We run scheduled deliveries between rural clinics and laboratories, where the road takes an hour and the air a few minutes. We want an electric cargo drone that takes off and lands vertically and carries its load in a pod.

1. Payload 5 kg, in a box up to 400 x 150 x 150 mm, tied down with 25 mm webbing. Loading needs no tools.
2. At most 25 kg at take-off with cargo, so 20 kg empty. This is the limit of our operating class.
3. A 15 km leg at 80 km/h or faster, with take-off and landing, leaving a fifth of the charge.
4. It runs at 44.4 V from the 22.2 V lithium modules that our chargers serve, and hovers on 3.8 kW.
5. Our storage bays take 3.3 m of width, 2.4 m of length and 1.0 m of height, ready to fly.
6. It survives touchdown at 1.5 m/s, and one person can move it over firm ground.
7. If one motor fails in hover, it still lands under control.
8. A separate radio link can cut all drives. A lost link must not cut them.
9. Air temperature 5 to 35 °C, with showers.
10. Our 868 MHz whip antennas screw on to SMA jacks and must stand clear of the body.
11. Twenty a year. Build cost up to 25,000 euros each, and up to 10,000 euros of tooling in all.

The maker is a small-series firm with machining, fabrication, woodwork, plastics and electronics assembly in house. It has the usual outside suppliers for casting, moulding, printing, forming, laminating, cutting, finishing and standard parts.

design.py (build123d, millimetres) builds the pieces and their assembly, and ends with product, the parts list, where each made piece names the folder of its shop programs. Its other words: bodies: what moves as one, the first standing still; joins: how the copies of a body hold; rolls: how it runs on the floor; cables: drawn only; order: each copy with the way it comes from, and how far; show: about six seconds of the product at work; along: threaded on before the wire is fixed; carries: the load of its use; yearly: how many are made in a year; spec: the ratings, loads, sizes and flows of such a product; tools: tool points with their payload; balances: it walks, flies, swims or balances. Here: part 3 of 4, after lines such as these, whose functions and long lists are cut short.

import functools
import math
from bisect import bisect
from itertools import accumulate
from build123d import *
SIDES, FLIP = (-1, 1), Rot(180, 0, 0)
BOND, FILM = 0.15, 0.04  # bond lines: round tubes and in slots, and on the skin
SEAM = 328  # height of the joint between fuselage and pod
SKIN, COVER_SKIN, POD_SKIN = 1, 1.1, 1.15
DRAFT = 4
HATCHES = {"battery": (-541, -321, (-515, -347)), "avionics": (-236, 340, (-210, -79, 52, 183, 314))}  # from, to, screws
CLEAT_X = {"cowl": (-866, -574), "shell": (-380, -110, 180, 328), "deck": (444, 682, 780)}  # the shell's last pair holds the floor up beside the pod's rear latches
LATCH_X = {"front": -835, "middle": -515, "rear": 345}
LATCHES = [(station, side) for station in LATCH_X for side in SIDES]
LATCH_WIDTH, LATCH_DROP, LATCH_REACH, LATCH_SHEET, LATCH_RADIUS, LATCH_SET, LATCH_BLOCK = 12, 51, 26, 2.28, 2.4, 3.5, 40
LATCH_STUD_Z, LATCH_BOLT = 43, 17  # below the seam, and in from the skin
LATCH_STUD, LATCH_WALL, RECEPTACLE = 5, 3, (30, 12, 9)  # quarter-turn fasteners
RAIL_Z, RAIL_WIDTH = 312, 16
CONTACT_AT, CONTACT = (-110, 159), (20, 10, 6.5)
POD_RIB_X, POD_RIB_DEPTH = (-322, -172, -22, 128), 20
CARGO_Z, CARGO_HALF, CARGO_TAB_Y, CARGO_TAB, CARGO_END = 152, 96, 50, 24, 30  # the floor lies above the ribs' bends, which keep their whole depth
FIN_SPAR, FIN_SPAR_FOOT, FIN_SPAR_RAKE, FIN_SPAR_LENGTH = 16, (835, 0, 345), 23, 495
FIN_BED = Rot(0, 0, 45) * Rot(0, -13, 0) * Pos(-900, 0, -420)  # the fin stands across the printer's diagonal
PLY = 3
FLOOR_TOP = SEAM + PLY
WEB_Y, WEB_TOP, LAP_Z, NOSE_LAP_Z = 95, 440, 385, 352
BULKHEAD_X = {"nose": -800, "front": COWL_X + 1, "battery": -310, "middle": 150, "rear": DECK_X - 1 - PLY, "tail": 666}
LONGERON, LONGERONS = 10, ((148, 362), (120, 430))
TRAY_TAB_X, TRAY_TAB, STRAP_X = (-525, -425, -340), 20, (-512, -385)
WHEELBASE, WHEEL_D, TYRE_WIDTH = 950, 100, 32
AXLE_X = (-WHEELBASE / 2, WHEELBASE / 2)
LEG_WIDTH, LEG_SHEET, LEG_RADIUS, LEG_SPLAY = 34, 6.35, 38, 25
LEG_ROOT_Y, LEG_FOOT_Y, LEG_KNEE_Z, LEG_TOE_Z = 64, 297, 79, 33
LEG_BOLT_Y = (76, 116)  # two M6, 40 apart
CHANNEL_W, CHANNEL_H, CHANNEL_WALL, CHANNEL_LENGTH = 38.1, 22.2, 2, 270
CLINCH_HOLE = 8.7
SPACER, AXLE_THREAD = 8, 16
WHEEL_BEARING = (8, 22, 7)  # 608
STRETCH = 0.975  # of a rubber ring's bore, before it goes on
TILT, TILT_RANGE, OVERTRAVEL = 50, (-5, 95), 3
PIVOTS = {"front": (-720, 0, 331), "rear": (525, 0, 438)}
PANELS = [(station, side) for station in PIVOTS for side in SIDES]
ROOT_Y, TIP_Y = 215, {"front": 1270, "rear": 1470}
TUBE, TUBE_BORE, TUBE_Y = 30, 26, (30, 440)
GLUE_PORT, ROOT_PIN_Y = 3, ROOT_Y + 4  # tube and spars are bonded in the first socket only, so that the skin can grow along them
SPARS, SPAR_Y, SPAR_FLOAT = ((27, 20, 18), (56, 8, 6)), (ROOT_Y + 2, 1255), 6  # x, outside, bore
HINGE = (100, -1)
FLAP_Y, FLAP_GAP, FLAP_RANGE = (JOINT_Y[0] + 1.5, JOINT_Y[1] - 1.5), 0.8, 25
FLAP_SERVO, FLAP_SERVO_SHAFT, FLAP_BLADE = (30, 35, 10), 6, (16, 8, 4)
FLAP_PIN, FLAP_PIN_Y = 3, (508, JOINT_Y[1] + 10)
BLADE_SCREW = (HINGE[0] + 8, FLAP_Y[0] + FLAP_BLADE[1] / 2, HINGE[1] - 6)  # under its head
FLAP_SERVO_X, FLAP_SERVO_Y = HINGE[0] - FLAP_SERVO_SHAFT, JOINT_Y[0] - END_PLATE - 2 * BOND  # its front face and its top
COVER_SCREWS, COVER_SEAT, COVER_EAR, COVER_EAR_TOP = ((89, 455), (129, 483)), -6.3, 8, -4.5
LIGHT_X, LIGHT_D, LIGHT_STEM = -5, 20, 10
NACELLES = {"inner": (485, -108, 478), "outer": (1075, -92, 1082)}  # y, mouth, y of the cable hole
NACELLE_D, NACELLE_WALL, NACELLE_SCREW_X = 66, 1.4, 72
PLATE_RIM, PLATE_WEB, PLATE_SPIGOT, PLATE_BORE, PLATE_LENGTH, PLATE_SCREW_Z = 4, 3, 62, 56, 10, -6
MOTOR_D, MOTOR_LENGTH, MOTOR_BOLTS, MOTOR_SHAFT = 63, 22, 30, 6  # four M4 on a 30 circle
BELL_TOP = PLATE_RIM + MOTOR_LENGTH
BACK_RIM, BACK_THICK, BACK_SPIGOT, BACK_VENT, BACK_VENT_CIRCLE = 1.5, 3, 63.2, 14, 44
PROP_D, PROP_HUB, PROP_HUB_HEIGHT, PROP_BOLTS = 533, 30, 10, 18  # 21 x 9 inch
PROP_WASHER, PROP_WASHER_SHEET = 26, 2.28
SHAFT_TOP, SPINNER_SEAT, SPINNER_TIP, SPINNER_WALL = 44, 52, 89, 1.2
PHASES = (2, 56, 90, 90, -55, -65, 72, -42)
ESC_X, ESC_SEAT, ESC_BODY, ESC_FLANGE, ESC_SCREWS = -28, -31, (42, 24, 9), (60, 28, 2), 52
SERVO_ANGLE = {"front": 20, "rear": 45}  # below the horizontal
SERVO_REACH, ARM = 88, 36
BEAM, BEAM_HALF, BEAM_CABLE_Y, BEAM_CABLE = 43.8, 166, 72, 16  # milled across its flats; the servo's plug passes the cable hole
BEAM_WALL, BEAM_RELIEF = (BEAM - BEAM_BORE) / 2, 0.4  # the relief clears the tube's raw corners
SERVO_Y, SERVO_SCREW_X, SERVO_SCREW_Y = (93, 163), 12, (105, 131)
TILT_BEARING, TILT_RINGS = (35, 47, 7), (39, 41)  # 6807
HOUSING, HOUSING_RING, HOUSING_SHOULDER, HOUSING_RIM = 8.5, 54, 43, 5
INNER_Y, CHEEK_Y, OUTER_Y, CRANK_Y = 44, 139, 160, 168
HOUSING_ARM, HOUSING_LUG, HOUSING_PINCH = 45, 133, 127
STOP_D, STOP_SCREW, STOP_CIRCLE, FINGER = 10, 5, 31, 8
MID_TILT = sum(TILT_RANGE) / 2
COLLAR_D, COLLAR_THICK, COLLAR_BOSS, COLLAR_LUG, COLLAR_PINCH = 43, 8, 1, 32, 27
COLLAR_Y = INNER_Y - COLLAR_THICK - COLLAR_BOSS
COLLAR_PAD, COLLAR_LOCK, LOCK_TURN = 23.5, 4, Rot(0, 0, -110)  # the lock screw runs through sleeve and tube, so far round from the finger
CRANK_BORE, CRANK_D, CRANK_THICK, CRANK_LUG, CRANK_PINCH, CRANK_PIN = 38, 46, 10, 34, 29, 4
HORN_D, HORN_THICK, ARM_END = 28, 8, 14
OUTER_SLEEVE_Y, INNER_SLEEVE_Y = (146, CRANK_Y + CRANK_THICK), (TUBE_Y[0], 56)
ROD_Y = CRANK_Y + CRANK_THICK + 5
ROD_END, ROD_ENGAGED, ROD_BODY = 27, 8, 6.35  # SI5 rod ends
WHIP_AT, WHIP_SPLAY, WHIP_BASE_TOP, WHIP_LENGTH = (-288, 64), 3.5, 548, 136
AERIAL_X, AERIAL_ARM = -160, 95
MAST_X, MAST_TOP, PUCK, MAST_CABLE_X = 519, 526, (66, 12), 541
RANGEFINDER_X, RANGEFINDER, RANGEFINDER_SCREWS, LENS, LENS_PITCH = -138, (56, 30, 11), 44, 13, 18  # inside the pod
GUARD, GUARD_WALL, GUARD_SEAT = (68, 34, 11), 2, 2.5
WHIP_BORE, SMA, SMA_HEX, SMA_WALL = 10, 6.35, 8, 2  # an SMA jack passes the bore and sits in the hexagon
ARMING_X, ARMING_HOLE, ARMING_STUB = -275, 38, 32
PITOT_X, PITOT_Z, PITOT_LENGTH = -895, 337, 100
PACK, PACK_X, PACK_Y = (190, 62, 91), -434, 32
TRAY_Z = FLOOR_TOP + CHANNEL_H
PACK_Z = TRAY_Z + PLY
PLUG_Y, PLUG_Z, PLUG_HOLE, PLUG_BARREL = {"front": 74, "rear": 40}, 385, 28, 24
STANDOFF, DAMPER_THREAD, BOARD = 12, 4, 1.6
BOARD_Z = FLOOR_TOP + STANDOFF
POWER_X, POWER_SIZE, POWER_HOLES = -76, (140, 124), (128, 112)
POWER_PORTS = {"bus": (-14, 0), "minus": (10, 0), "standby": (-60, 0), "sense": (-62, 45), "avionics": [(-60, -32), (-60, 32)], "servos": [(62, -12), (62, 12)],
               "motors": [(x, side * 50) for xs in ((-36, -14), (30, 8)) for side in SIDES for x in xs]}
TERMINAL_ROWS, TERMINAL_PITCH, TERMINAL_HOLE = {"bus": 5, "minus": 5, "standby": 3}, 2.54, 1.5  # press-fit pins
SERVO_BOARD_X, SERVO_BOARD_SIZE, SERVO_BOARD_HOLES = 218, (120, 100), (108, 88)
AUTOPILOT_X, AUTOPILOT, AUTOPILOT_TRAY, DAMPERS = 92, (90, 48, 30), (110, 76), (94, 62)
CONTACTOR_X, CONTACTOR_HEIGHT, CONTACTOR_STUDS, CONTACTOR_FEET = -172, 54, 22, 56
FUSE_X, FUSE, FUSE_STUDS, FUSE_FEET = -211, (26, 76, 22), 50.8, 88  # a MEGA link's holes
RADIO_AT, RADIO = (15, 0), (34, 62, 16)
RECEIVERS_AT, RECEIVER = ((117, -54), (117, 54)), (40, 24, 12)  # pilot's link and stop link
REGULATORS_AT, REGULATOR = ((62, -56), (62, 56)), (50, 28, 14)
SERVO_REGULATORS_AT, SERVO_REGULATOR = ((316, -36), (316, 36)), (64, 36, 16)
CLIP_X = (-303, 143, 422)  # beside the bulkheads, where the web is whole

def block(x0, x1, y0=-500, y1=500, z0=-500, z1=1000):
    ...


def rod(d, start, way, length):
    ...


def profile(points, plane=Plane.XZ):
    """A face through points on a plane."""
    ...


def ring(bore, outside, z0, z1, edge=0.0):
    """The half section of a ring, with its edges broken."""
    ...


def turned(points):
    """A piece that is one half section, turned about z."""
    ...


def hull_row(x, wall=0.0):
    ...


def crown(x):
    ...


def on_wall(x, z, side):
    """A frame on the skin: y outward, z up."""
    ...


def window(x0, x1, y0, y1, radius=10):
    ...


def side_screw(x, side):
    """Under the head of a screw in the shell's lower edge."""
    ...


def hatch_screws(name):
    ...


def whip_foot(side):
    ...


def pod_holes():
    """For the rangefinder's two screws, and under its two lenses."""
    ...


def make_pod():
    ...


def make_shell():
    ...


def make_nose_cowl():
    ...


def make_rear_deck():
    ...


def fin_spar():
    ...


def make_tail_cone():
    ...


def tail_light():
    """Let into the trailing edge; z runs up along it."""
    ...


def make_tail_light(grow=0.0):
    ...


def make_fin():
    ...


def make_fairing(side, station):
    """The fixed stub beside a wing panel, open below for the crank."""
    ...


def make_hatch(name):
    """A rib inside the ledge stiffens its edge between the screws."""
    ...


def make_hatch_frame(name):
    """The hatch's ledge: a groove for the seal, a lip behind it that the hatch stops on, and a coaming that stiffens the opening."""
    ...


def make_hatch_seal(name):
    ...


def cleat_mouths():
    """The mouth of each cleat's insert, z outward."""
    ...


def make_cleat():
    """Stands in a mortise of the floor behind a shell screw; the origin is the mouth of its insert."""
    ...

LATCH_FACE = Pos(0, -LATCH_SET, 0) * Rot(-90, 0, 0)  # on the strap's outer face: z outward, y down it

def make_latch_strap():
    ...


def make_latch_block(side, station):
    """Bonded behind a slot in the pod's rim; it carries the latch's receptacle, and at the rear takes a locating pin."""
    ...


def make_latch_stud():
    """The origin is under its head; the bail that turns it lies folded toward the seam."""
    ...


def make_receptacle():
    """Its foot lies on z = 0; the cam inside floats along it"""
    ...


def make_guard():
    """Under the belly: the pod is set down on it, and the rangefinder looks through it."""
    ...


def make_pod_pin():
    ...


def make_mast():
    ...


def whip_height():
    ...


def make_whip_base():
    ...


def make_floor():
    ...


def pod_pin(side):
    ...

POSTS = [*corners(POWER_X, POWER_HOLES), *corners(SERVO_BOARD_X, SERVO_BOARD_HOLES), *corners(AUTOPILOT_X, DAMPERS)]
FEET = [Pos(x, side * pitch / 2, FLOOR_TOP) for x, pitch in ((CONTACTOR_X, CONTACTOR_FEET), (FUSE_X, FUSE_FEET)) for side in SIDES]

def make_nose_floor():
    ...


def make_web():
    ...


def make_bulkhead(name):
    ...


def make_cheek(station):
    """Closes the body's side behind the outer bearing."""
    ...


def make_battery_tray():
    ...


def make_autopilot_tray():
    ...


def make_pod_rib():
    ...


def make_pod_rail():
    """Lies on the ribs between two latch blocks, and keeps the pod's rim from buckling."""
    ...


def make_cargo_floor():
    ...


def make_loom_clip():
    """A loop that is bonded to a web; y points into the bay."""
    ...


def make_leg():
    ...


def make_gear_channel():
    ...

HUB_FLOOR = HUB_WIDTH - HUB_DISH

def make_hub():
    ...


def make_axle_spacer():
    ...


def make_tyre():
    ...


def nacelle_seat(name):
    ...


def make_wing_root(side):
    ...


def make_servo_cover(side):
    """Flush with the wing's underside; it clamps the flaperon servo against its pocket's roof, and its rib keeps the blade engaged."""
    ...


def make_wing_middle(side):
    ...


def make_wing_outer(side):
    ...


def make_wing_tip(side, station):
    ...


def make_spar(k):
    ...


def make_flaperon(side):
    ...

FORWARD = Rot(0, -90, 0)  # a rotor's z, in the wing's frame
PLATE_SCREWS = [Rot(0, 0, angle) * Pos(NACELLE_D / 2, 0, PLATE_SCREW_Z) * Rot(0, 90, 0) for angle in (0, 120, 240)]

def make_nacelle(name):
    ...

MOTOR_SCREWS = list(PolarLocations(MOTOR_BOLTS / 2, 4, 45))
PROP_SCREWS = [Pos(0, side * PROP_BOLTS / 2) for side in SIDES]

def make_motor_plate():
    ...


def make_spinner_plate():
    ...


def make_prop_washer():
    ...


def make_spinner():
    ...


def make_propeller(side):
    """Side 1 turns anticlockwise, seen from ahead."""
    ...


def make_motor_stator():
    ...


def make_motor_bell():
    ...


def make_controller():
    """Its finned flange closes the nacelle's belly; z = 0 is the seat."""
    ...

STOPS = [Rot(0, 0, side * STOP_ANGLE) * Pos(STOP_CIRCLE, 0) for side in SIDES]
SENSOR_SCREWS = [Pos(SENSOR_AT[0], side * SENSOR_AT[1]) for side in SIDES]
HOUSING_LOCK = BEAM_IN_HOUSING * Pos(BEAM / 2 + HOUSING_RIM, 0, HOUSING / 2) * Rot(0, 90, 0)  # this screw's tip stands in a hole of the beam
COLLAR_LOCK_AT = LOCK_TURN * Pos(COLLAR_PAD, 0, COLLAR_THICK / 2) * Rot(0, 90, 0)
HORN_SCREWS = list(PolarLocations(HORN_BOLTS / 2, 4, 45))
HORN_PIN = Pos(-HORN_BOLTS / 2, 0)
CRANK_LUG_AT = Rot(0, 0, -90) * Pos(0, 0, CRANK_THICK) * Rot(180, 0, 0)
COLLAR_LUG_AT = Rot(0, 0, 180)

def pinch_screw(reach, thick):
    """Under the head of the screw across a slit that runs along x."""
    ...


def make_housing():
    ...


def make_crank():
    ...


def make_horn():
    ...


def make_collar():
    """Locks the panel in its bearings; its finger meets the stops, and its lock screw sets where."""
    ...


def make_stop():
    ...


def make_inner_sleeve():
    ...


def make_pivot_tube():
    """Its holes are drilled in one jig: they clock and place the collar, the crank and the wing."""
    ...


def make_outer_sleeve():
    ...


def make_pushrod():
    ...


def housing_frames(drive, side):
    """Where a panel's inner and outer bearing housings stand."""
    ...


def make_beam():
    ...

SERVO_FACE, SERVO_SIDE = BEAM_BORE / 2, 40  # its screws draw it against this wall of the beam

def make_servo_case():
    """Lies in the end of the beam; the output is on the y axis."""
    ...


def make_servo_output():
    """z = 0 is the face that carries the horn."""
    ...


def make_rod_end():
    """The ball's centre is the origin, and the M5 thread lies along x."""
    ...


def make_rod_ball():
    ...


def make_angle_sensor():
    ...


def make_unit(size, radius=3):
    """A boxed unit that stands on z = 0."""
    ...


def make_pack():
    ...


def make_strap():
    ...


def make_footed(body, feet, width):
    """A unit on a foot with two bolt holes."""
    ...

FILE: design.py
def make_contactor():
    studs = [rod(12, (side * CONTACTOR_STUDS / 2, 0, 0), (0, 0, 1), CONTACTOR_HEIGHT) for side in SIDES]
    return make_footed([rod(42, (0, 0, 0), (0, 0, 1), CONTACTOR_HEIGHT - 8), *studs], CONTACTOR_FEET, 20)


def make_fuse():
    return make_footed(make_unit(FUSE), FUSE_FEET, 16)


def make_rangefinder():
    """Stands on z = 0, with its two lenses looking down."""
    with BuildPart() as unit:
        add(make_unit(RANGEFINDER, 8))
        with GridLocations(LENS_PITCH, 0, 2, 1):
            Cylinder(LENS / 2, 3, mode=Mode.SUBTRACT)
        with GridLocations(RANGEFINDER_SCREWS, 0, 2, 1):
            Cylinder(1.5, 16, mode=Mode.SUBTRACT)
    return unit.part


def make_jack():
    """SMA bulkhead jack; z = 0 is the face of its hexagon."""
    with BuildPart() as jack:
        with BuildSketch():
            RegularPolygon(SMA_HEX / 2, 6, major_radius=False)
        extrude(amount=-2.5)
        add([rod(SMA, (0, 0, 0), (0, 0, 1), SMA_WALL + 5), rod(4.5, (0, 0, 0), (0, 0, -1), 12)])
    return jack.part


def make_pitot():
    with BuildPart() as pitot:
        add(make_unit((30, 24, 14)))
        add(rod(4, (0, 0, PITOT_Z - FLOOR_TOP), (-1, 0, 0), PITOT_LENGTH))
        add(rod(1.5, (-PITOT_LENGTH, 0, PITOT_Z - FLOOR_TOP), (1, 0, 0), PITOT_LENGTH - 20), mode=Mode.SUBTRACT)
    return pitot.part


def make_aerial():
    with BuildPart() as aerial:
        revolve(profile([(0, -6), (3.1, -6), (3.1, 0), (10, 0), (10, 3), (6, 10), (0, 10)]), Axis.Z)
        add([rod(3.5, (0, side * 3, 5), (0.2, side * 0.75, 0.62), AERIAL_ARM) for side in SIDES])
    return aerial.part


def make_light():
    with BuildPart() as light:
        with BuildSketch(Plane.XZ):
            with BuildLine():
                Polyline((0, 13), (0, -5), (LIGHT_STEM / 2, -5), (LIGHT_STEM / 2, 0), (LIGHT_D / 2, 0), (LIGHT_D / 2, 3))
                RadiusArc((LIGHT_D / 2, 3), (0, 13), -LIGHT_D / 2)
            make_face()
        revolve(axis=Axis.Z)
    return light.part


def make_flap_servo():
    """The output is on the z axis, and z = 0 is the case's top."""
    length, height, thick = FLAP_SERVO
    with BuildPart() as case:
        add(block(-FLAP_SERVO_SHAFT, length - FLAP_SERVO_SHAFT, -thick / 2, thick / 2, -height, 0))
        Cylinder(2.55, 12, mode=Mode.SUBTRACT)
    return case.part


BLADE_THREAD = [(BLADE_SCREW[0] - HINGE[0], side * FLAP_BLADE[2] / 2, BLADE_SCREW[1] - FLAP_SERVO_Y) for side in SIDES]


def make_flap_output():
    length, depth, thick = FLAP_BLADE
    start = FLAP_Y[0] - FLAP_SERVO_Y
    with BuildPart() as output:
        add(rod(5, (0, 0, -6), (0, 0, 1), start + 6))
        add(block(-4, length - 4, -thick / 2, thick / 2, start, start + depth))
        add(rod(2.5, BLADE_THREAD[0], (0, 1, 0), thick), mode=Mode.SUBTRACT)
    return output.part


def make_board(size, holes):
    with BuildPart() as board:
        with BuildSketch():
            RectangleRounded(*size, 4)
            with GridLocations(*holes, 2, 2):
                Circle(1.6, mode=Mode.SUBTRACT)
        extrude(amount=BOARD)
    return board.part


def make_power_board():
    with BuildPart() as board:
        add(make_board(POWER_SIZE, POWER_HOLES))
        for name, rows in TERMINAL_ROWS.items():
            with Locations(POWER_PORTS[name]), GridLocations(TERMINAL_PITCH, TERMINAL_PITCH, rows, rows):
                Cylinder(TERMINAL_HOLE / 2, 2 * BOARD, mode=Mode.SUBTRACT)
    return board.part


def make_servo_board():
    return make_board(SERVO_BOARD_SIZE, SERVO_BOARD_HOLES)


def make_arming_plug():
    stub = ARMING_STUB / 2
    with BuildPart() as plug:
        revolve(profile([(0, -18), (stub - 1, -18), (stub, -17), (stub, 3), (stub + 4, 3), (stub + 4, 7), (stub + 2, 9), (0, 9)]), Axis.Z)
        with BuildSketch(Plane.XZ):
            add(window(-15, 15, 4, 22, 6))
            add(window(-11, 11, 10, 18.5, 4), mode=Mode.SUBTRACT)
        extrude(amount=2, both=True)
    return plug.part


ARMING_SOCKET = [(0, -34), (ARMING_HOLE / 2 - 0.1, -34), (ARMING_HOLE / 2 - 0.1, 0), (22, 0), (22, 3), (ARMING_STUB / 2 + 0.02, 3), (ARMING_STUB / 2 + 0.02, -18), (0, -18)]
PANEL_SOCKET = [(0, -15), (PLUG_HOLE / 2, -15), (PLUG_HOLE / 2, 0), (17, 0), (17, 2), (PLUG_HOLE / 2, 2), (PLUG_HOLE / 2, 16), (PLUG_BARREL / 2 + 0.02, 16), (PLUG_BARREL / 2 + 0.02, 3), (0, 3)]
PANEL_PLUG = [(0, 3), (PLUG_BARREL / 2, 3), (PLUG_BARREL / 2, 16), (15, 16), (15, 32), (12, 40), (0, 40)]
WHIP = [(0, 6), (SMA / 2, 6), (SMA / 2, 0), (5, 0), (5, 12), (4.5, 60), (3, WHIP_LENGTH - 1), (2, WHIP_LENGTH), (0, WHIP_LENGTH)]
PUCK_PROFILE = [(0, 0), (PUCK[0] / 2 - 2, 0), (PUCK[0] / 2, 2), (PUCK[0] / 2, 8), (PUCK[0] / 2 - 6, PUCK[1]), (0, PUCK[1])]
V_RING = [(STRETCH * CRANK_BORE / 2, 2), (20.5, 2), (22.6, 0), (23.2, 0.5), (21.6, 3), (23, 3), (22, CRANK_Y - OUTER_Y), (STRETCH * CRANK_BORE / 2, CRANK_Y - OUTER_Y)]
GROMMET = [(2.6, -BEAM_WALL - 2.5), (BEAM_CABLE / 2 - 0.5, -BEAM_WALL - 2.5), (BEAM_CABLE / 2 + 1.2, -BEAM_WALL - 0.8), (BEAM_CABLE / 2 + 1.2, -BEAM_WALL), (BEAM_CABLE / 2, -BEAM_WALL),
           (BEAM_CABLE / 2, 0), (BEAM_CABLE / 2 + 2, 0), (BEAM_CABLE / 2 + 2, 2), (2.6, 2)]

TUBE_BUSH = [(TUBE_BORE / 2 - 1.5, -0.8), (TUBE_BORE / 2 - 0.8, -1.5), (TUBE / 2, -1.5), (TUBE / 2, 0), (TUBE_BORE / 2 - 0.05, 0), (TUBE_BORE / 2 - 0.05, 5), (TUBE_BORE / 2 - 1.5, 5)]
DAMPER = [(0, DAMPER_THREAD), (1.5, DAMPER_THREAD), (1.5, 0), (5.5, 0), (5.5, 2), (4.5, STANDOFF / 2), (5.5, STANDOFF - 2), (5.5, STANDOFF), (1.5, STANDOFF),
          (1.5, STANDOFF - DAMPER_THREAD), (0, STANDOFF - DAMPER_THREAD)]
AXLE_SHOULDER = 2 * SPACER + 2 * WHEEL_BEARING[2]


def make_screw(d, length, head):
    """The origin is under the head: head is its half section, and the key's size and depth."""
    outline, key, depth = head
    with BuildPart() as screw:
        revolve(profile([(0, -length), (0.38 * d, -length), (d / 2, 0.12 * d - length), (d / 2, 0), *outline, (0, outline[-1][1])]), Axis.Z)
        with BuildSketch(Plane.XY.offset(outline[-1][1])):
            RegularPolygon(key / 2, 6, major_radius=False)
        extrude(amount=-depth, mode=Mode.SUBTRACT)
    return screw.part


@functools.cache
def make_button_screw(d, length):
    """ISO 7380."""
    across_head, height, key = {2.5: (4.7, 1.4, 1.5), 3: (5.7, 1.65, 2), 4: (7.6, 2.2, 2.5), 5: (9.5, 2.75, 3), 6: (10.5, 3.3, 4)}[d]
    r = across_head / 2
    return make_screw(d, length, ([(r, 0), (r, 0.15 * height), (0.91 * r, 0.4 * height), (0.72 * r, 0.74 * height), (0.62 * key, height)], key, 0.6 * height))


@functools.cache
def make_cap_screw(d, length):
    """ISO 4762."""
    across_head, key = {3: (5.5, 2.5), 4: (7, 3), 5: (8.5, 4)}[d]
    return make_screw(d, length, ([(across_head / 2, 0), (across_head / 2, 0.9 * d), (across_head / 2 - 0.1 * d, d)], key, 0.55 * d))


def make_tapping_screw(d, length):
    r, height = 0.95 * d, 0.83 * d
    with BuildPart() as screw:
        revolve(profile([(0, -length), (0.1 * d, -length), (d / 2, 0.8 * d - length), (d / 2, 0), (r, 0), (r, 0.57 * height), (0.66 * r, height), (0, height)]), Axis.Z)
        with Locations((0, 0, height)), PolarLocations(0, 2, 0, 180):
            Box(d, 0.25 * d, height, mode=Mode.SUBTRACT)
    return screw.part


def make_axle():
    """Shoulder bolt, 8 with an M6 thread; the origin is under its head."""
    with BuildPart() as axle:
        add(make_screw(6, AXLE_SHOULDER + AXLE_THREAD, ([(6.2, 0), (6.2, 5), (5.7, 5.5)], 4, 3.3)))
        add(rod(WHEEL_BEARING[0] - 0.02, (0, 0, 0), (0, 0, -1), AXLE_SHOULDER))
    return axle.part


@functools.cache
def make_nut(d, flats, height, collar=0.0, flange=0.0):
    with BuildPart() as nut:
        with BuildSketch():
            RegularPolygon(flats / 2, 6, major_radius=False)
        extrude(amount=height)
        if collar:
            revolve(profile([(0, height), (0.47 * flats, height), (0.4 * flats, height + collar), (0, height + collar)]), Axis.Z)
        if flange:
            revolve(profile([(0, 0), (flange / 2, 0), (flange / 2, 0.2 * d), (0.45 * flats, 0.35 * d), (0, 0.35 * d)]), Axis.Z)
        Cylinder(d / 2, 4 * height, mode=Mode.SUBTRACT)
    return nut.part


def make_dowel(d, length):
    return turned([(0, 0), (0.4 * d, 0), (d / 2, 0.1 * d), (d / 2, length - 0.1 * d), (0.4 * d, length), (0, length)])


# ================================================================ where each copy stands, and on which body
FRAME = "airframe"
SIDE_NAME = {-1: "left", 1: "right"}
PANEL_NAMES = [f"{station} {SIDE_NAME[side]}" for station, side in PANELS]
LATCH_NAMES = [f"Latch block {station} {SIDE_NAME[side]}" for station, side in LATCHES]
ROTOR_NAMES = [f"{panel} {name}" for panel in PANEL_NAMES for name in NACELLES]
COPIES = {}


def stand(name, body, *places):
    COPIES.setdefault(name, []).extend((body, place) for place in places)


def placed(name, piece):
    return [place * piece for _, place in COPIES[name]]


def outboard(frame, side, y):
    """At y on the frame's y axis, with z pointing away from the body."""
    return frame * Pos(0, side * y, 0) * Rot(-90 * side, 0, 0)


def lifted(frame, z):
    return frame * Pos(0, 0, z)


WINGS = [Pos(PIVOTS[station]) * Rot(0, TILT, 0) for station, _ in PANELS]
DRIVES = {station: Pos(at) * Rot(0, SERVO_ANGLE[station], 0) for station, at in PIVOTS.items()}
BEAMS = {station: drive * Pos(SERVO_REACH, 0, 0) * Rot(0, -45, 0) for station, drive in DRIVES.items()}


def stand_skin():
    for name in ("Pod", "Shell", "Nose cowl", "Rear deck", "Tail cone", "Mast", "Battery hatch", "Avionics hatch", "Battery hatch frame", "Avionics hatch frame",
                 "Battery hatch seal", "Avionics hatch seal"):
        stand(name, FRAME, Pos())
    for name in (*(f"Fairing {panel}" for panel in PANEL_NAMES), *LATCH_NAMES):
        stand(name, FRAME, Pos())
    stand("Fin", FRAME, FIN_BED.inverse())
    stand("Fin spar", FRAME, fin_spar())
    stand("Tail light", FRAME, tail_light())
    for at in (at for name in HATCHES for at in hatch_screws(name)):
        stand("Hatch screw", FRAME, at)
        stand("Hatch insert", FRAME, lifted(at, -2))
    stand("Cleat", FRAME, *(mouth * Rot(90 - DRAFT, 0, 0) for mouth in cleat_mouths()))
    stand("Cleat insert", FRAME, *cleat_mouths())
    stand("Shell screw", FRAME, *(lifted(side_screw(x, side), 0 if name == "shell" else -0.2) for name in CLEAT_X for x in CLEAT_X[name] for side in SIDES))
    for at in (on_wall(LATCH_X[station], SEAM, side) for station, side in LATCHES):
        stand("Latch strap", FRAME, at)
        stand("Latch stud", FRAME, at * LATCH_FACE * Pos(0, LATCH_STUD_Z, 0))
        stand("Latch receptacle", FRAME, at * LATCH_FACE * Pos(0, LATCH_STUD_Z, -LATCH_SHEET - LATCH_WALL - FILM) * FLIP)
        stand("Strap bolt", FRAME, at * Pos(0, -LATCH_BOLT, -LATCH_SHEET) * FLIP)
        stand("Strap nut", FRAME, at * Pos(0, -LATCH_BOLT, PLY))
    for side in SIDES:
        stand("Pod pin", FRAME, pod_pin(side))
        stand("Pod pin nut", FRAME, lifted(pod_pin(side), PLY))
    stand("Pod rib", FRAME, *(Plane.YZ.offset(x).location for x in POD_RIB_X))
    stand("Pod rail", FRAME, Pos(0, 0, RAIL_Z + PLY) * FLIP, Pos(0, 0, RAIL_Z))
    stand("Pod contact", FRAME, Pos(*CONTACT_AT, RAIL_Z + PLY))
    stand("Floor contact", FRAME, Pos(*CONTACT_AT, SEAM) * FLIP)
    stand("Cargo floor", FRAME, Pos(0, 0, CARGO_Z))


def stand_frame():
    upright = lambda side, y: Plane.XZ.offset(-side * y - PLY * (side > 0)).location
    stand("Floor", FRAME, Pos(0, 0, SEAM))
    stand("Nose floor", FRAME, Pos(0, 0, SEAM))
    stand("Battery tray", FRAME, Pos(0, 0, TRAY_Z))
    stand("Web", FRAME, *(upright(side, WEB_Y) for side in SIDES))
    for name, x in BULKHEAD_X.items():
        stand(f"{name.capitalize()} bulkhead", FRAME, Plane.YZ.offset(x).location)
    for station, beam in BEAMS.items():
        stand(f"{station.capitalize()} beam", FRAME, beam)
        stand(f"{station.capitalize()} cheek", FRAME, *(upright(side, CHEEK_Y) for side in SIDES))
    stand("Longeron", FRAME, *(Pos(BULKHEAD_X["front"], side * y, z) * Rot(0, 90, 0) for y, z in LONGERONS for side in SIDES))
    stand("Loom clip", FRAME, *(Pos(x, side * WEB_Y, 0) * Rot(0, 0, 90 + 90 * side) for x in CLIP_X for side in SIDES))
    for x in AXLE_X:
        stand("Gear channel", FRAME, Pos(x, 0, FLOOR_TOP))
    for name, (x, side) in zip(PANEL_NAMES, ((x, side) for x in AXLE_X for side in SIDES)):
        wheel, hub = f"{name} wheel", outboard(Pos(x, 0, WHEEL_D / 2), side, LEG_FOOT_Y + SPACER)
        stand("Leg", FRAME, Pos(x, 0, 0) * Rot(0, 0, 90 - 90 * side))
        stand("Leg bolt", FRAME, *(Pos(x, side * y, SEAM - LEG_SHEET) * FLIP for y in LEG_BOLT_Y))
        stand("Clinch nut", FRAME, *(Pos(x, side * y, FLOOR_TOP + CHANNEL_WALL) for y in LEG_BOLT_Y))
        stand("Hub", wheel, hub)
        stand("Tyre", wheel, hub)
        for z in (0, HUB_FLOOR - WHEEL_BEARING[2]):
            stand("Wheel bearing outer", wheel, lifted(hub, z))
            stand("Wheel bearing inner", FRAME, lifted(hub, z))
            stand("Axle spacer", FRAME, lifted(hub, z - SPACER))
        stand("Axle", FRAME, lifted(hub, HUB_FLOOR))
        stand("Axle nut", FRAME, lifted(hub, -SPACER - LEG_SHEET) * FLIP)


def stand_tilt_drive(k):
    (station, side), name = PANELS[k], PANEL_NAMES[k]
    panel, drive, swing = f"{name} panel", DRIVES[station], TILT - MID_TILT
    inner, outer = housing_frames(drive, side)
    for housing in (inner, outer):
        stand("Bearing housing", FRAME, housing)
        stand("Housing screw", FRAME, housing * pinch_screw(HOUSING_PINCH, HOUSING))
        stand("Housing lock screw", FRAME, housing * HOUSING_LOCK)
        stand("Tilt bearing outer", FRAME, lifted(housing, HOUSING - TILT_BEARING[2]))
        stand("Tilt bearing inner", panel, lifted(housing, HOUSING - TILT_BEARING[2]))
    stand("Stop", FRAME, *(lifted(inner * at, HOUSING) for at in STOPS))
    stand("Stop screw", FRAME, *(lifted(inner * at, HOUSING + COLLAR_THICK) for at in STOPS))
    stand("Angle sensor", FRAME, inner * FLIP)
    stand("Sensor screw", FRAME, *(lifted(inner * FLIP * at, 3) for at in SENSOR_SCREWS))
    stand("Sensor ring", panel, outboard(WINGS[k], side, INNER_SLEEVE_Y[1] + 1))
    case = BEAMS[station] * Rot(0, 0, 90 - 90 * side)
    stand("Tilt servo", FRAME, case)
    stand("Grommet", FRAME, case * Pos(0, BEAM_CABLE_Y, BEAM / 2))
    stand("Servo screw", FRAME, *(case * Pos(x * SERVO_SCREW_X, y, BEAM / 2) for x in SIDES for y in SERVO_SCREW_Y))
    collar, tube = (outboard(drive * Rot(0, swing, 0), side, y) for y in (COLLAR_Y, TUBE_Y[0]))
    stand("Pivot tube", panel, tube)
    stand("Tube bush", panel, tube)
    stand("Inner sleeve", panel, tube)
    stand("Root pin", panel, tube * Pos(-TUBE_BORE / 2 - 0.2, 0, ROOT_PIN_Y - TUBE_Y[0]) * Rot(0, -90, 0))
    stand("Collar lock screw", panel, collar * COLLAR_LOCK_AT)
    stand("Collar", panel, collar)
    stand("Collar screw", panel, collar * COLLAR_LUG_AT * pinch_screw(COLLAR_PINCH, COLLAR_THICK))
    arm = drive * Rot(0, 90 + swing, 0)
    crank = outboard(arm, 1, CRANK_Y if side > 0 else -CRANK_Y - CRANK_THICK)
    stand("Crank", panel, crank)
    stand("Crank screw", panel, crank * CRANK_LUG_AT * pinch_screw(CRANK_PINCH, CRANK_THICK))
    stand("Crank pin", panel, crank * Pos(0, TUBE_BORE / 2 + 0.2, CRANK_THICK / 2) * Rot(-90, 0, 0))
    stand("Outer sleeve", panel, outboard(arm * Rot(0, 90, 0), side, OUTER_SLEEVE_Y[0]))
    stand("V-ring", panel, outboard(WINGS[k], side, OUTER_Y))
    horn = outboard(drive * Pos(SERVO_REACH, 0, 0) * Rot(0, 90 + swing, 0), side, CRANK_Y + CRANK_THICK - HORN_THICK)
    stand("Tilt servo output", f"{name} horn", horn)
    stand("Horn", f"{name} horn", horn)
    stand("Horn pin", f"{name} horn", lifted(horn * HORN_PIN, -CRANK_PIN))
    stand("Horn screw", f"{name} horn", *(lifted(horn * at, HORN_THICK) for at in HORN_SCREWS))
    link = arm * Pos(ARM, 0, 0) * Rot(0, -90 - swing, 0)  # at the crank's ball, x along the pushrod
    stand("Pushrod", f"{name} pushrod", link * Pos(SERVO_REACH / 2, side * ROD_Y, 0) * Rot(0, 90, 0))
    for body, end in ((panel, link), (f"{name} horn", link * Pos(SERVO_REACH, 0, 0) * Rot(0, 180, 0))):
        ball = outboard(end, side, ROD_Y)
        stand("Rod end", f"{name} pushrod", ball)
        stand("Rod nut", f"{name} pushrod", ball * Pos(ROD_END, 0, 0) * Rot(0, 90, 0))
        stand("Rod end ball", body, ball)
        stand("Rod end washer", body, lifted(ball, -5))
        stand("Rod end screw", body, lifted(ball, 4))


def stand_panel(k):
    (station, side), name, at = PANELS[k], PANEL_NAMES[k], WINGS[k]
    panel, hand, hinge = f"{name} panel", SIDE_NAME[side], WINGS[k] * Pos(HINGE[0], 0, HINGE[1])
    for piece in (f"Wing root {hand}", f"Wing middle {hand}", f"Wing outer {hand}", f"Wing tip {name}", f"Servo cover {hand}"):
        stand(piece, panel, at)
    stand("Cover screw", panel, *(at * Pos(x, side * y, COVER_SEAT) * FLIP for x, y in COVER_SCREWS))
    stand(f"Flaperon {hand}", f"{name} flaperon", at)
    stand("Blade screw", f"{name} flaperon", at * Pos(BLADE_SCREW[0], side * BLADE_SCREW[1], BLADE_SCREW[2]) * FLIP)
    for piece, (x, _, _) in zip(("Main spar", "Rear spar"), SPARS):
        stand(piece, panel, outboard(at * Pos(x, 0, 0), side, SPAR_Y[0]))
    stand("Flaperon servo", panel, outboard(hinge, side, FLAP_SERVO_Y))
    stand("Flaperon servo output", f"{name} flaperon", outboard(hinge, side, FLAP_SERVO_Y))
    stand("Flaperon pin", panel, outboard(hinge, side, FLAP_PIN_Y[0]))
    stand(f"Navigation light {hand}", panel, outboard(at * Pos(LIGHT_X, 0, 0), side, TIP_Y[station]))
    for j, (kind, (y, mouth_x, _)) in enumerate(NACELLES.items()):
        nacelle, rotor = at * Pos(0, side * y, 0), f"{name} {kind} rotor"
        mouth = nacelle * Pos(mouth_x, 0, 0) * FORWARD
        spin = mouth * Rot(0, 0, PHASES[2 * k + j])
        stand(f"{kind.capitalize()} nacelle", panel, nacelle)
        stand("Nacelle screw", panel, nacelle * Pos(NACELLE_SCREW_X, 0, nacelle_seat(kind)))
        stand("Motor controller", panel, nacelle * Pos(ESC_X, 0, ESC_SEAT))
        stand("Controller screw", panel, *(nacelle * Pos(ESC_X + s * ESC_SCREWS / 2, 0, ESC_SEAT - ESC_FLANGE[2]) * FLIP for s in SIDES))
        stand("Motor plate", panel, mouth)
        stand("Plate screw", panel, *(mouth * screw for screw in PLATE_SCREWS))
        stand("Motor stator", panel, lifted(mouth, PLATE_RIM))
        stand("Motor screw", panel, *(lifted(mouth * screw, PLATE_RIM - PLATE_WEB) * FLIP for screw in MOTOR_SCREWS))
        stand("Motor bell", rotor, lifted(spin, PLATE_RIM))
        stand("Spinner plate", rotor, lifted(spin, BELL_TOP))
        stand(PROPELLERS[2 * k + j], rotor, lifted(spin, BELL_TOP + BACK_THICK))
        stand("Propeller washer", rotor, lifted(spin, BELL_TOP + BACK_THICK + PROP_HUB_HEIGHT))
        stand("Propeller screw", rotor, *(lifted(spin * screw, BELL_TOP + BACK_THICK + PROP_HUB_HEIGHT + PROP_WASHER_SHEET) for screw in PROP_SCREWS))
        stand("Spinner", rotor, spin)
        stand("Spinner screw", rotor, lifted(spin, SPINNER_SEAT))
    wall = BULKHEAD_X[station] + PLY * (station == "rear")
    socket = Pos(wall, side * PLUG_Y[station], PLUG_Z) * Rot(0, 90 if station == "rear" else -90, 0)
    stand("Panel socket", FRAME, socket)
    stand("Panel plug", FRAME, socket)


def stand_equipment():
    stand("Power board", FRAME, Pos(POWER_X, 0, BOARD_Z))
    stand("Servo board", FRAME, Pos(SERVO_BOARD_X, 0, BOARD_Z))
    stand("Autopilot tray", FRAME, Pos(AUTOPILOT_X, 0, BOARD_Z))
    stand("Autopilot", FRAME, Pos(AUTOPILOT_X, 0, BOARD_Z + PLY))
    for k, at in enumerate(POSTS):
        stand("Standoff" if k < 8 else "Damper", FRAME, at)
        stand("Post screw" if k < 8 else "Damper screw", FRAME, lifted(at, -PLY) * FLIP)
        stand("Board screw" if k < 8 else "Tray screw", FRAME, lifted(at, STANDOFF + (BOARD if k < 8 else PLY)))
    stand("Contactor", FRAME, Pos(CONTACTOR_X, 0, FLOOR_TOP))
    stand("Main fuse", FRAME, Pos(FUSE_X, 0, FLOOR_TOP))
    stand("Foot bolt", FRAME, *(lifted(at, 3) for at in FEET))
    stand("Foot nut", FRAME, *(lifted(at, -PLY) * FLIP for at in FEET))
    for side in SIDES:
        stand("Battery", FRAME, Pos(PACK_X, side * PACK_Y, PACK_Z))
        stand("Whip base", FRAME, whip_foot(side))
        stand("Whip antenna", FRAME, lifted(whip_foot(side) * Rot(-WHIP_SPLAY, 0, 0), whip_height()))
        stand("Whip jack", FRAME, lifted(whip_foot(side) * Rot(-WHIP_SPLAY, 0, 0), whip_height() - SMA_WALL))
    stand("Battery strap", FRAME, *(Pos(x, 0, PACK_Z) for x in STRAP_X))
    for name, spots in (("Telemetry radio", [RADIO_AT]), ("Receiver", RECEIVERS_AT), ("Servo regulator", SERVO_REGULATORS_AT), ("Avionics regulator", REGULATORS_AT),
                        ("Airspeed probe", [(PITOT_X, 0)])):
        stand(name, FRAME, *(Pos(x, y, FLOOR_TOP) for x, y in spots))
    stand("Arming socket", FRAME, Pos(ARMING_X, 0, crown(ARMING_X)))
    stand("Arming plug", FRAME, Pos(ARMING_X, 0, crown(ARMING_X)))
    stand("V aerial", FRAME, Pos(AERIAL_X, 0, crown(AERIAL_X)))
    stand("Satellite antenna", FRAME, Pos(MAST_X, 0, MAST_TOP))
    belly = Pos(RANGEFINDER_X, 0, hull_row(RANGEFINDER_X)[2])
    stand("Rangefinder", FRAME, lifted(belly, POD_SKIN + 0.05))
    stand("Rangefinder guard", FRAME, belly)
    stand("Rangefinder screw", FRAME, *(lifted(at, GUARD_SEAT) for at, _ in pod_holes()[:2]))


# Inner blades move down on the side of the body, and neighbours turn opposite ways.
TURNS = [turn * side for _, side in PANELS for turn in (-1, 1)]
PROPELLERS = ["Propeller CCW" if turn > 0 else "Propeller CW" for turn in TURNS]
stand_skin()
stand_frame()
for number in range(len(PANELS)):
    stand_tilt_drive(number)
    stand_panel(number)
stand_equipment()

if __name__ == "__main__":
    assembly = Compound(children=[
        *placed("Pod", make_pod()),  # Pod
        *placed("Shell", make_shell()),  # Shell
        *placed("Nose cowl", make_nose_cowl()),  # Nose cowl
        *placed("Rear deck", make_rear_deck()),  # Rear deck
        *placed("Tail cone", make_tail_cone()),  # Tail cone
        *placed("Fin", make_fin()),  # Fin
        *placed("Fin spar", turned(ring(FIN_SPAR - 2, FIN_SPAR, 0, FIN_SPAR_LENGTH))),  # Fin spar
        *placed("Tail light", make_tail_light()),  # Tail light
        *placed("Fairing front left", make_fairing(-1, "front")),  # Fairing front left
        *placed("Fairing front right", make_fairing(1, "front")),  # Fairing front right
        *placed("Fairing rear left", make_fairing(-1, "rear")),  # Fairing rear left
        *placed("Fairing rear right", make_fairing(1, "rear")),  # Fairing rear right
        *placed("Battery hatch", make_hatch("battery")),  # Battery hatch
        *placed("Avionics hatch", make_hatch("avionics")),  # Avionics hatch
        *placed("Battery hatch frame", make_hatch_frame("battery")),  # Battery hatch frame
        *placed("Avionics hatch frame", make_hatch_frame("avionics")),  # Avionics hatch frame
        *placed("Battery hatch seal", make_hatch_seal("battery")),  # Battery hatch seal
        *placed("Avionics hatch seal", make_hatch_seal("avionics")),  # Avionics hatch seal
        *placed("Hatch screw", make_button_screw(3, 8)),  # Hatch screw
        *placed("Hatch insert", turned(ring(3, 4, -5, 0))),  # Hatch insert
        *placed("Cleat", make_cleat()),  # Cleat
        *placed("Cleat insert", turned(ring(3, 4, -5, 0))),  # Cleat insert
        *placed("Shell screw", make_button_screw(3, 8)),  # Shell screw
        *placed("Latch strap", make_latch_strap()),  # Latch strap
        *placed("Latch block front left", make_latch_block(-1, "front")),  # Latch block front left
        *placed("Latch block front right", make_latch_block(1, "front")),  # Latch block front right
        *placed("Latch block middle left", make_latch_block(-1, "middle")),  # Latch block middle left
        *placed("Latch block middle right", make_latch_block(1, "middle")),  # Latch block middle right
        *placed("Latch block rear left", make_latch_block(-1, "rear")),  # Latch block rear left
        *placed("Latch block rear right", make_latch_block(1, "rear")),  # Latch block rear right
        *placed("Latch stud", make_latch_stud()),  # Latch stud
        *placed("Latch receptacle", make_receptacle()),  # Latch receptacle
        *placed("Strap bolt", make_button_screw(4, 12)),  # Strap bolt
        *placed("Strap nut", make_nut(4, 7, 4.2, 1.8, 10)),  # Strap nut
        *placed("Pod pin", make_pod_pin()),  # Pod pin
        *placed("Pod pin nut", make_nut(5, 8, 5.3, 1.8, 11.8)),  # Pod pin nut
        *placed("Pod rib", make_pod_rib()),  # Pod rib
        *placed("Pod rail", make_pod_rail()),  # Pod rail
        *placed("Pod contact", make_unit(CONTACT, 2)),  # Pod contact
        *placed("Floor contact", make_unit(CONTACT, 2)),  # Floor contact
        *placed("Cargo floor", make_cargo_floor()),  # Cargo floor
        *placed("Floor", make_floor()),  # Floor
        *placed("Nose floor", make_nose_floor()),  # Nose floor
        *placed("Web", make_web()),  # Web
        *placed("Nose bulkhead", make_bulkhead("nose")),  # Nose bulkhead
        *placed("Front bulkhead", make_bulkhead("front")),  # Front bulkhead
        *placed("Battery bulkhead", make_bulkhead("battery")),  # Battery bulkhead
        *placed("Middle bulkhead", make_bulkhead("middle")),  # Middle bulkhead
        *placed("Rear bulkhead", make_bulkhead("rear")),  # Rear bulkhead
        *placed("Tail bulkhead", make_bulkhead("tail")),  # Tail bulkhead
        *placed("Front cheek", make_cheek("front")),  # Front cheek
        *placed("Rear cheek", make_cheek("rear")),  # Rear cheek
        *placed("Battery tray", make_battery_tray()),  # Battery tray
        *placed("Longeron", turned(ring(LONGERON - 2, LONGERON, 0, BULKHEAD_X["rear"] + PLY - BULKHEAD_X["front"]))),  # Longeron
        *placed("Loom clip", make_loom_clip()),  # Loom clip
        *placed("Gear channel", make_gear_channel()),  # Gear channel
        *placed("Clinch nut", turned([(3, -0.9), (CLINCH_HOLE / 2, -0.9), (CLINCH_HOLE / 2, 0), (5.5, 0), (5.5, 4), (3, 4)])),  # Clinch nut
        *placed("Leg", make_leg()),  # Leg
        *placed("Leg bolt", make_button_screw(6, 16)),  # Leg bolt
        *placed("Hub", make_hub()),  # Hub
        *placed("Tyre", make_tyre()),  # Tyre
        *placed("Wheel bearing outer", turned(ring(13.1, WHEEL_BEARING[1], 0, WHEEL_BEARING[2], 0.3))),  # Wheel bearing outer
        *placed("Wheel bearing inner", turned(ring(WHEEL_BEARING[0], 12.5, 0, WHEEL_BEARING[2]))),  # Wheel bearing inner
        *placed("Axle spacer", make_axle_spacer()),  # Axle spacer
        *placed("Axle", make_axle()),  # Axle
        *placed("Axle nut", make_nut(6, 10, 5.2, 1.8)),  # Axle nut
        *placed("Front beam", make_beam()),  # Front beam
        *placed("Rear beam", make_beam()),  # Rear beam
        *placed("Bearing housing", make_housing()),  # Bearing housing
        *placed("Housing screw", make_cap_screw(4, 16)),  # Housing screw
        *placed("Housing lock screw", make_button_screw(3, 6)),  # Housing lock screw
        *placed("Tilt bearing outer", turned(ring(TILT_RINGS[0] + 0.6, TILT_BEARING[1], 0, TILT_BEARING[2], 0.3))),  # Tilt bearing outer
        *placed("Tilt bearing inner", turned(ring(TILT_BEARING[0], TILT_RINGS[0], 0, TILT_BEARING[2], 0.2))),  # Tilt bearing inner
        *placed("Stop", make_stop()),  # Stop
        *placed("Stop screw", make_button_screw(STOP_SCREW, 16)),  # Stop screw
        *placed("Angle sensor", make_angle_sensor()),  # Angle sensor
        *placed("Sensor screw", make_button_screw(3, 8)),  # Sensor screw
        *placed("Sensor ring", turned(ring(TUBE + BOND, 34, 0, 6))),  # Sensor ring
        *placed("Tilt servo", make_servo_case()),  # Tilt servo
        *placed("Tilt servo output", make_servo_output()),  # Tilt servo output
        *placed("Servo screw", make_button_screw(3, 6)),  # Servo screw
        *placed("Grommet", turned(GROMMET)),  # Grommet
        *placed("Collar", make_collar()),  # Collar
        *placed("Collar screw", make_cap_screw(4, 16)),  # Collar screw
        *placed("Collar lock screw", make_button_screw(COLLAR_LOCK, 10)),  # Collar lock screw
        *placed("Crank", make_crank()),  # Crank
        *placed("Crank screw", make_cap_screw(4, 16)),  # Crank screw
        *placed("Crank pin", make_dowel(CRANK_PIN, 10)),  # Crank pin
        *placed("Outer sleeve", make_outer_sleeve()),  # Outer sleeve
        *placed("Inner sleeve", make_inner_sleeve()),  # Inner sleeve
        *placed("V-ring", turned(V_RING)),  # V-ring
        *placed("Horn", make_horn()),  # Horn
        *placed("Horn pin", make_dowel(CRANK_PIN, 2 * CRANK_PIN)),  # Horn pin
        *placed("Horn screw", make_button_screw(3, 12)),  # Horn screw
        *placed("Pushrod", make_pushrod()),  # Pushrod
        *placed("Rod end", make_rod_end()),  # Rod end
        *placed("Rod end ball", make_rod_ball()),  # Rod end ball
        *placed("Rod nut", make_nut(5, 8, 2.5)),  # Rod nut
        *placed("Rod end washer", turned(ring(5.3, 10, 0, 1))),  # Rod end washer
        *placed("Rod end screw", make_cap_screw(5, 16)),  # Rod end screw
        *placed("Wing root left", make_wing_root(-1)),  # Wing root left
        *placed("Wing middle left", make_wing_middle(-1)),  # Wing middle left
        *placed("Wing outer left", make_wing_outer(-1)),  # Wing outer left
        *placed("Wing tip front left", make_wing_tip(-1, "front")),  # Wing tip front left
        *placed("Wing tip rear left", make_wing_tip(-1, "rear")),  # Wing tip rear left
        *placed("Flaperon left", make_flaperon(-1)),  # Flaperon left
        *placed("Navigation light left", make_light()),  # Navigation light left
        *placed("Wing root right", make_wing_root(1)),  # Wing root right
        *placed("Wing middle right", make_wing_middle(1)),  # Wing middle right
        *placed("Wing outer right", make_wing_outer(1)),  # Wing outer right
        *placed("Wing tip front right", make_wing_tip(1, "front")),  # Wing tip front right
        *placed("Wing tip rear right", make_wing_tip(1, "rear")),  # Wing tip rear right
        *placed("Flaperon right", make_flaperon(1)),  # Flaperon right
        *placed("Navigation light right", make_light()),  # Navigation light right
        *placed("Pivot tube", make_pivot_tube()),  # Pivot tube
        *placed("Root pin", make_dowel(CRANK_PIN, 2 * CRANK_PIN)),  # Root pin
        *placed("Tube bush", turned(TUBE_BUSH)),  # Tube bush
        *placed("Main spar", make_spar(0)),  # Main spar
        *placed("Rear spar", make_spar(1)),  # Rear spar
        *placed("Flaperon servo", make_flap_servo()),  # Flaperon servo
        *placed("Flaperon servo output", make_flap_output()),  # Flaperon servo output
        *placed("Servo cover left", make_servo_cover(-1)),  # Servo cover left
        *placed("Servo cover right", make_servo_cover(1)),  # Servo cover right
        *placed("Cover screw", make_tapping_screw(2.2, 9.5)),  # Cover screw
        *placed("Flaperon pin", make_dowel(FLAP_PIN, FLAP_PIN_Y[1] - FLAP_PIN_Y[0])),  # Flaperon pin
        *placed("Blade screw", make_button_screw(2.5, 8)),  # Blade screw
        *placed("Inner nacelle", make_nacelle("inner")),  # Inner nacelle
        *placed("Outer nacelle", make_nacelle("outer")),  # Outer nacelle
        *placed("Nacelle screw", make_tapping_screw(2.2, 9.5)),  # Nacelle screw
        *placed("Motor controller", make_controller()),  # Motor controller
        *placed("Controller screw", make_tapping_screw(2.9, 9.5)),  # Controller screw
        *placed("Motor plate", make_motor_plate()),  # Motor plate
        *placed("Plate screw", make_button_screw(3, 6)),  # Plate screw
        *placed("Motor stator", make_motor_stator()),  # Motor stator
        *placed("Motor bell", make_motor_bell()),  # Motor bell
        *placed("Motor screw", make_button_screw(4, 8)),  # Motor screw
        *placed("Spinner plate", make_spinner_plate()),  # Spinner plate
        *placed("Propeller CCW", make_propeller(1)),  # Propeller CCW
        *placed("Propeller CW", make_propeller(-1)),  # Propeller CW
        *placed("Propeller washer", make_prop_washer()),  # Propeller washer
        *placed("Propeller screw", make_cap_screw(3, 20)),  # Propeller screw
        *placed("Spinner", make_spinner()),  # Spinner
        *placed("Spinner screw", make_cap_screw(3, 16)),  # Spinner screw
        *placed("Panel socket", turned(PANEL_SOCKET)),  # Panel socket

        *placed("Panel plug", turned(PANEL_PLUG)),  # Panel plug
        *placed("Power board", make_power_board()),  # Power board
        *placed("Servo board", make_servo_board()),  # Servo board
        *placed("Standoff", make_nut(3, 5.5, STANDOFF)),  # Standoff
        *placed("Damper", turned(DAMPER)),  # Damper
        *placed("Post screw", make_button_screw(3, 8)),  # Post screw
        *placed("Board screw", make_button_screw(3, 8)),  # Board screw
        *placed("Damper screw", make_button_screw(3, 6)),  # Damper screw
        *placed("Tray screw", make_button_screw(3, 6)),  # Tray screw
        *placed("Autopilot tray", make_autopilot_tray()),  # Autopilot tray
        *placed("Autopilot", make_unit(AUTOPILOT, 6)),  # Autopilot
        *placed("Contactor", make_contactor()),  # Contactor
        *placed("Main fuse", make_fuse()),  # Main fuse
        *placed("Foot bolt", make_button_screw(4, 14)),  # Foot bolt
        *placed("Foot nut", make_nut(4, 7, 4.2, 1.8, 10)),  # Foot nut
        *placed("Battery", make_pack()),  # Battery
        *placed("Battery strap", make_strap()),  # Battery strap
        *placed("Telemetry radio", make_unit(RADIO)),  # Telemetry radio
        *placed("Receiver", make_unit(RECEIVER)),  # Receiver
        *placed("Servo regulator", make_unit(SERVO_REGULATOR)),  # Servo regulator
        *placed("Avionics regulator", make_unit(REGULATOR)),  # Avionics regulator
        *placed("Airspeed probe", make_pitot()),  # Airspeed probe
        *placed("Arming socket", turned(ARMING_SOCKET)),  # Arming socket
        *placed("Arming plug", make_arming_plug()),  # Arming plug
        *placed("Whip base", make_whip_base()),  # Whip base
        *placed("Whip jack", make_jack()),  # Whip jack
        *placed("Whip antenna", turned(WHIP)),  # Whip antenna
        *placed("V aerial", make_aerial()),  # V aerial
        *placed("Mast", make_mast()),  # Mast
        *placed("Satellite antenna", turned(PUCK_PROFILE)),  # Satellite antenna
        *placed("Rangefinder", make_rangefinder()),  # Rangefinder
        *placed("Rangefinder guard", make_guard()),  # Rangefinder guard
        *placed("Rangefinder screw", make_button_screw(3, 8)),  # Rangefinder screw
    ])


# ================================================================ the product
def made(folder, material, finish, **more):
    return {"folder": folder, "material": material, "finish": finish, **more}


def bought(name, material, finish, grams, *threads):
    return {"bought": name, "material": material, "finish": finish, "grams": grams, **({"threads": list(threads)} if threads else {})}


def thread(d, start, end, male=False):
    return {"male": male, "d": d, "pitch": {2.5: 0.45, 3: 0.5, 4: 0.7, 5: 0.8, 6: 1, SMA: 0.706}[d], "from": list(start), "to": list(end)}


def tapped(d, places, top, depth):
    return [thread(d, (at.position.X, at.position.Y, top), (at.position.X, at.position.Y, top - depth)) for at in places]


BLACK, SLATE, WHITE, ALLOY, CARBON = "#151517 plastic", "#2c343b paint", "#f2f2f0 paint", "aluminium", "#202022 plastic"
T6, AL7075 = "aluminium 6061-T6", "aluminium 7075-T6"
MOTOR = "brushless outrunner motor 63 x 22, 12S, 170 rpm/V, 0.9 N m rated, 1.5 N m and 1 kW peak"
TILT_SERVO = "brushless servo actuator 8 V 8 A peak, 300:1 steel gears, 10 N m rated, 18 N m peak, with absolute encoder"
WING_SERVO = "thin wing servo 8 V 1.5 A peak, 1.0 N m"
PANEL_CONNECTOR = "keyed push-pull connector, 4 x 30 A and 8 signal pins"
ARMING = "anti-spark arming plug and panel socket 60 V 250 A, with push-pull latch"
FASTENER = "quarter-turn fastener 5 mm: captive, self-ejecting stud with folding bail, and bond-on receptacle that floats 4 mm each way"
HARDWARE = {
    "ISO7380 M2.5x8": ("Blade screw",), "ISO7380 M3x6": ("Housing lock screw", "Servo screw", "Plate screw", "Damper screw", "Tray screw"),
    "ISO7380 M3x8": ("Hatch screw", "Shell screw", "Sensor screw", "Post screw", "Board screw", "Rangefinder screw"),
    "ISO7380 M3x12": ("Horn screw",), "ISO7380 M5x16": ("Stop screw",), "ISO7380 M4x8": ("Motor screw",), "ISO7380 M4x10": ("Collar lock screw",),
    "ISO7380 M4x12": ("Strap bolt",), "ISO7380 M4x14": ("Foot bolt",), "ISO7380 M6x16": ("Leg bolt",), "ISO4762 M3x16": ("Spinner screw",), "ISO4762 M3x20": ("Propeller screw",),
    "ISO4762 M4x16": ("Housing screw", "Collar screw", "Crank screw"), "ISO4762 M5x16": ("Rod end screw",), "TAPPING 2.2x9.5": ("Nacelle screw", "Cover screw"),
    "TAPPING 2.9x9.5": ("Controller screw",), "INSERT M3x5": ("Hatch insert", "Cleat insert"), "CLINCH M6": ("Clinch nut",), "ISO7040 M6": ("Axle nut",), "ISO4035 M5": ("Rod nut",),
    "ISO7089 M5": ("Rod end washer",), "ISO2338 4x8": ("Root pin", "Horn pin"), "ISO2338 4x10": ("Crank pin",)}
DARK_SCREWS = ("Plate screw", "Nacelle screw", "Shell screw", "Hatch screw", "Controller screw", "Cover screw", "Blade screw", "Rangefinder screw")
folder = lambda name: name.lower().replace(" ", "_")
PIECES = {
    "Pod": made("pod", "ASA", "white plastic"),  # cooler in the sun than black
    "Shell": made("shell", "ASA", BLACK),
    **{name: made(folder(name), "PA12", BLACK) for name in ("Nose cowl", "Rear deck", "Tail cone", "Battery hatch", "Avionics hatch", "Battery hatch frame", "Avionics hatch frame",
                                                          "Mast", "Cleat", "Loom clip", "Rangefinder guard", *(f"Fairing {panel}" for panel in PANEL_NAMES), *LATCH_NAMES)},
    **{name: made(folder(name), "PA12", SLATE) for name in COPIES if name.startswith(("Wing ", "Flaperon left", "Flaperon right", "Servo cover ")) or name.endswith(" nacelle")},
    **{name: made(folder(name), "PA12", WHITE) for name in ("Fin", "Spinner", "Whip base")},
    **{name: made(folder(name), "plywood", "varnished plywood") for name in ("Web", "Battery tray", "Autopilot tray", "Cargo floor")},
    **{name: made(folder(name), "plywood", "#26262a paint") for name in ("Floor", "Nose floor", "Pod rib", "Pod rail", "Front cheek", "Rear cheek",
                                                                        *(f"{name.capitalize()} bulkhead" for name in BULKHEAD_X))},
    **{name: made(folder(name), T6, ALLOY) for name in ("Gear channel", "Motor plate", "Spinner plate", "Propeller washer", "Axle spacer")},
    **{name: made(folder(name), AL7075, ALLOY) for name in ("Leg", "Crank", "Collar", "Outer sleeve", "Inner sleeve")},
    **{name: made(folder(name), AL7075, "black anodised aluminium") for name in ("Bearing housing", "Horn")},
    "Front beam": made("beam", T6, "black anodised aluminium"),
    "Rear beam": made("beam", T6, ALLOY),
    "Latch strap": made("latch_strap", "aluminium 5052-H32", "black anodised aluminium"),
    "Pod pin": made("pod_pin", "stainless steel 303", "stainless steel", threads=[thread(5, (0, 0, 2), (0, 0, 11), True)]),
    "Pushrod": made("pushrod", "brass C360", "brass"),
    "Stop": made("stop", "acetal (POM)", "white plastic"),
    "Hub": made("hub", "PA6", "#6d777c plastic"),
    "Power board": made("power_board", "FR4", "green plastic"),
    "Servo board": made("servo_board", "FR4", "green plastic"),
    **{name: {"bought": size, **({"finish": "blackened steel"} if name in DARK_SCREWS else {})} for size, names in HARDWARE.items() for name in names},
    **{name: bought("flange nut M4 with nylon insert", "steel", "zinc steel", 1.5, *tapped(4, [Pos()], 6, 6)) for name in ("Strap nut", "Foot nut")},
    "Pod pin nut": bought("flange nut M5 with nylon insert, DIN 6926", "steel", "zinc steel", 2, *tapped(5, [Pos()], 7.1, 7.1)),
    "Latch stud": bought(FASTENER, "steel", "blackened steel", 4),
    "Latch receptacle": bought(FASTENER, "steel", "zinc steel", 4),
    "Battery hatch seal": bought("self-adhesive closed-cell EPDM foam tape 5 x 2 x 750", "foam", "black rubber", 1),
    "Avionics hatch seal": bought("self-adhesive closed-cell EPDM foam tape 5 x 2 x 1460", "foam", "black rubber", 2),
    "Pivot tube": bought("roll-wrapped carbon tube 30 x 26 x 410, ground, with a glass outer ply", "carbon fibre", CARBON, 112),
    "Flaperon pin": bought("pultruded carbon rod 3 x 570", "carbon fibre", CARBON, 6),
    "Main spar": bought("roll-wrapped carbon tube 20 x 18 x 1038", "carbon fibre", CARBON, 96),
    "Rear spar": bought("pultruded carbon tube 8 x 6 x 1038", "carbon fibre", CARBON, 35),
    "Longeron": bought("pultruded carbon tube 10 x 8 x 984", "carbon fibre", CARBON, 43),
    "Fin spar": bought("roll-wrapped carbon tube 16 x 14 x 495", "carbon fibre", CARBON, 36),
    "Tyre": bought("foam-filled aircraft tyre 100 x 32", "rubber", "black rubber", 62),
    "Axle": bought("shoulder bolt 8 x 30, M6 x 16, yellow zinc", "steel", "brass", 20, thread(6, (0, 0, -AXLE_SHOULDER), (0, 0, -AXLE_SHOULDER - AXLE_THREAD), True)),
    **{name: {"bought": "ball bearing 608-2RS 8 x 22 x 7", "material": "steel", "finish": "steel"} for name in ("Wheel bearing outer", "Wheel bearing inner")},
    "Tilt bearing outer": bought("ball bearing 6807-2RS 35 x 47 x 7", "steel", "steel", 19),
    "Tilt bearing inner": bought("ball bearing 6807-2RS 35 x 47 x 7", "steel", "steel", 10),
    "Grommet": bought("split cable grommet, 16 hole, 5 bore", "rubber EPDM", "black rubber", 1),
    "Tube bush": bought("cable bush, 26 hole, 23 bore", "PA6", "black plastic", 1.5),
    "V-ring": bought("V-ring seal VS-38", "rubber NBR", "black rubber", 4),
    "Tilt servo": bought(TILT_SERVO, "aluminium", "#18181a paint", 185, *tapped(3, [Pos(x * SERVO_SCREW_X, y) for x in SIDES for y in SERVO_SCREW_Y], SERVO_FACE, 6)),
    "Tilt servo output": bought(TILT_SERVO, "aluminium", "brass", 20, *tapped(3, HORN_SCREWS, 0, 5.5)),
    "Rod end": bought("rod end bearing SI5, M5 female", "steel", "steel", 11, thread(5, (ROD_END, 0, 0), (ROD_END - 12, 0, 0))),
    "Rod end ball": bought("rod end bearing SI5, M5 female", "steel", "steel", 4),
    "Angle sensor": bought("absolute magnetic encoder read head 5 V", "PA6-GF30", "black plastic", 4),
    "Sensor ring": bought("magnetic encoder ring 30 x 34 x 6", "ferrite", "#444444 plastic", 5),
    "Flaperon servo": bought(WING_SERVO, "aluminium", "#9a1f1f paint", 26),
    "Flaperon servo output": bought(WING_SERVO, "steel", "steel", 3, thread(2.5, *BLADE_THREAD)),
    "Navigation light left": bought("LED navigation light, red, 8 V 1 W", "PC", "#e8b0a8 plastic", 6),
    "Navigation light right": bought("LED navigation light, green, 8 V 1 W", "PC", "#a8dcb4 plastic", 6),
    "Tail light": bought("LED tail light, white, 5 V 0.5 W", "PC", "#4a4d52 plastic", 2),
    "Motor stator": bought(MOTOR, "steel", "copper", 115, *tapped(4, MOTOR_SCREWS, 0, -7)),
    "Motor bell": bought(MOTOR, "aluminium", "#3a3d42 paint", 75, *tapped(3, PROP_SCREWS, MOTOR_LENGTH, 6.5), *tapped(3, [Pos()], SHAFT_TOP - PLATE_RIM, 10)),
    "Motor controller": bought("sensorless motor controller 12S 40 A with heat sink", "aluminium", "#26282b paint", 34),
    "Propeller CCW": bought("carbon propeller 21 x 9, anticlockwise", "carbon fibre", BLACK, 52),
    "Propeller CW": bought("carbon propeller 21 x 9, clockwise", "carbon fibre", BLACK, 52),
    "Panel socket": bought(PANEL_CONNECTOR, "PA6-GF30", "black plastic", 22),
    "Panel plug": bought(PANEL_CONNECTOR, "PA6-GF30", "#d8b020 plastic", 26),
    "Pod contact": bought("spring-pin connector, 4 poles, pad half", "PA6-GF30", "black plastic", 2),
    "Floor contact": bought("spring-pin connector, 4 poles, pin half", "PA6-GF30", "black plastic", 3),
    "Standoff": bought("hexagon spacer M3 x 12, tapped through", "aluminium", ALLOY, 1, *tapped(3, [Pos()], STANDOFF, STANDOFF)),
    "Damper": bought("anti-vibration bobbin 11 x 12, M3 female", "rubber", "#3060b0 plastic", 2, *tapped(3, [Pos()], STANDOFF, DAMPER_THREAD), *tapped(3, [Pos()], 0, -DAMPER_THREAD)),
    "Autopilot": bought("autopilot 5 V 3 W with two supply inputs, duplicate inertial sensors, barometer and compass", "aluminium", "#e06a1a paint", 85),
    "Contactor": bought("latching solid-state DC contactor 60 V 250 A with precharge, current sensor and 5 V start and stop inputs", "aluminium", "#18181a paint", 140),
    "Main fuse": bought("MEGA fuse 250 A 58 V in a covered holder", "PA6-GF30", "black plastic", 70),
    "Battery": bought("lithium polymer battery module 6S 22.2 V 20 Ah 15C with protection, thermistor and handle", "lithium cells", "#2a4f8f plastic", 2400),
    "Battery strap": bought("hook-and-loop strap 18 x 600, rubber-faced", "fabric", "#b02020 fabric", 9),
    "Telemetry radio": bought("telemetry radio 5 V 4 W", "aluminium", ALLOY, 45),
    "Receiver": bought("radio receiver 5 V 0.5 W", "ABS", "black plastic", 12),
    "Servo regulator": bought("switching regulator 60 V to 8 V, 25 A, 50 A surge, with ideal-diode output", "aluminium", "#2a4f8f paint", 74),
    "Avionics regulator": bought("switching regulator 60 V to 5 V, 5 A", "aluminium", "#9a1f1f paint", 30),
    "Airspeed probe": bought("stainless pitot tube with airspeed sensor 5 V", "stainless steel", "stainless steel", 18),
    "Arming socket": bought(ARMING, "PA6-GF30", "black plastic", 42),
    "Arming plug": bought(ARMING, "PA6-GF30", "red plastic", 30),
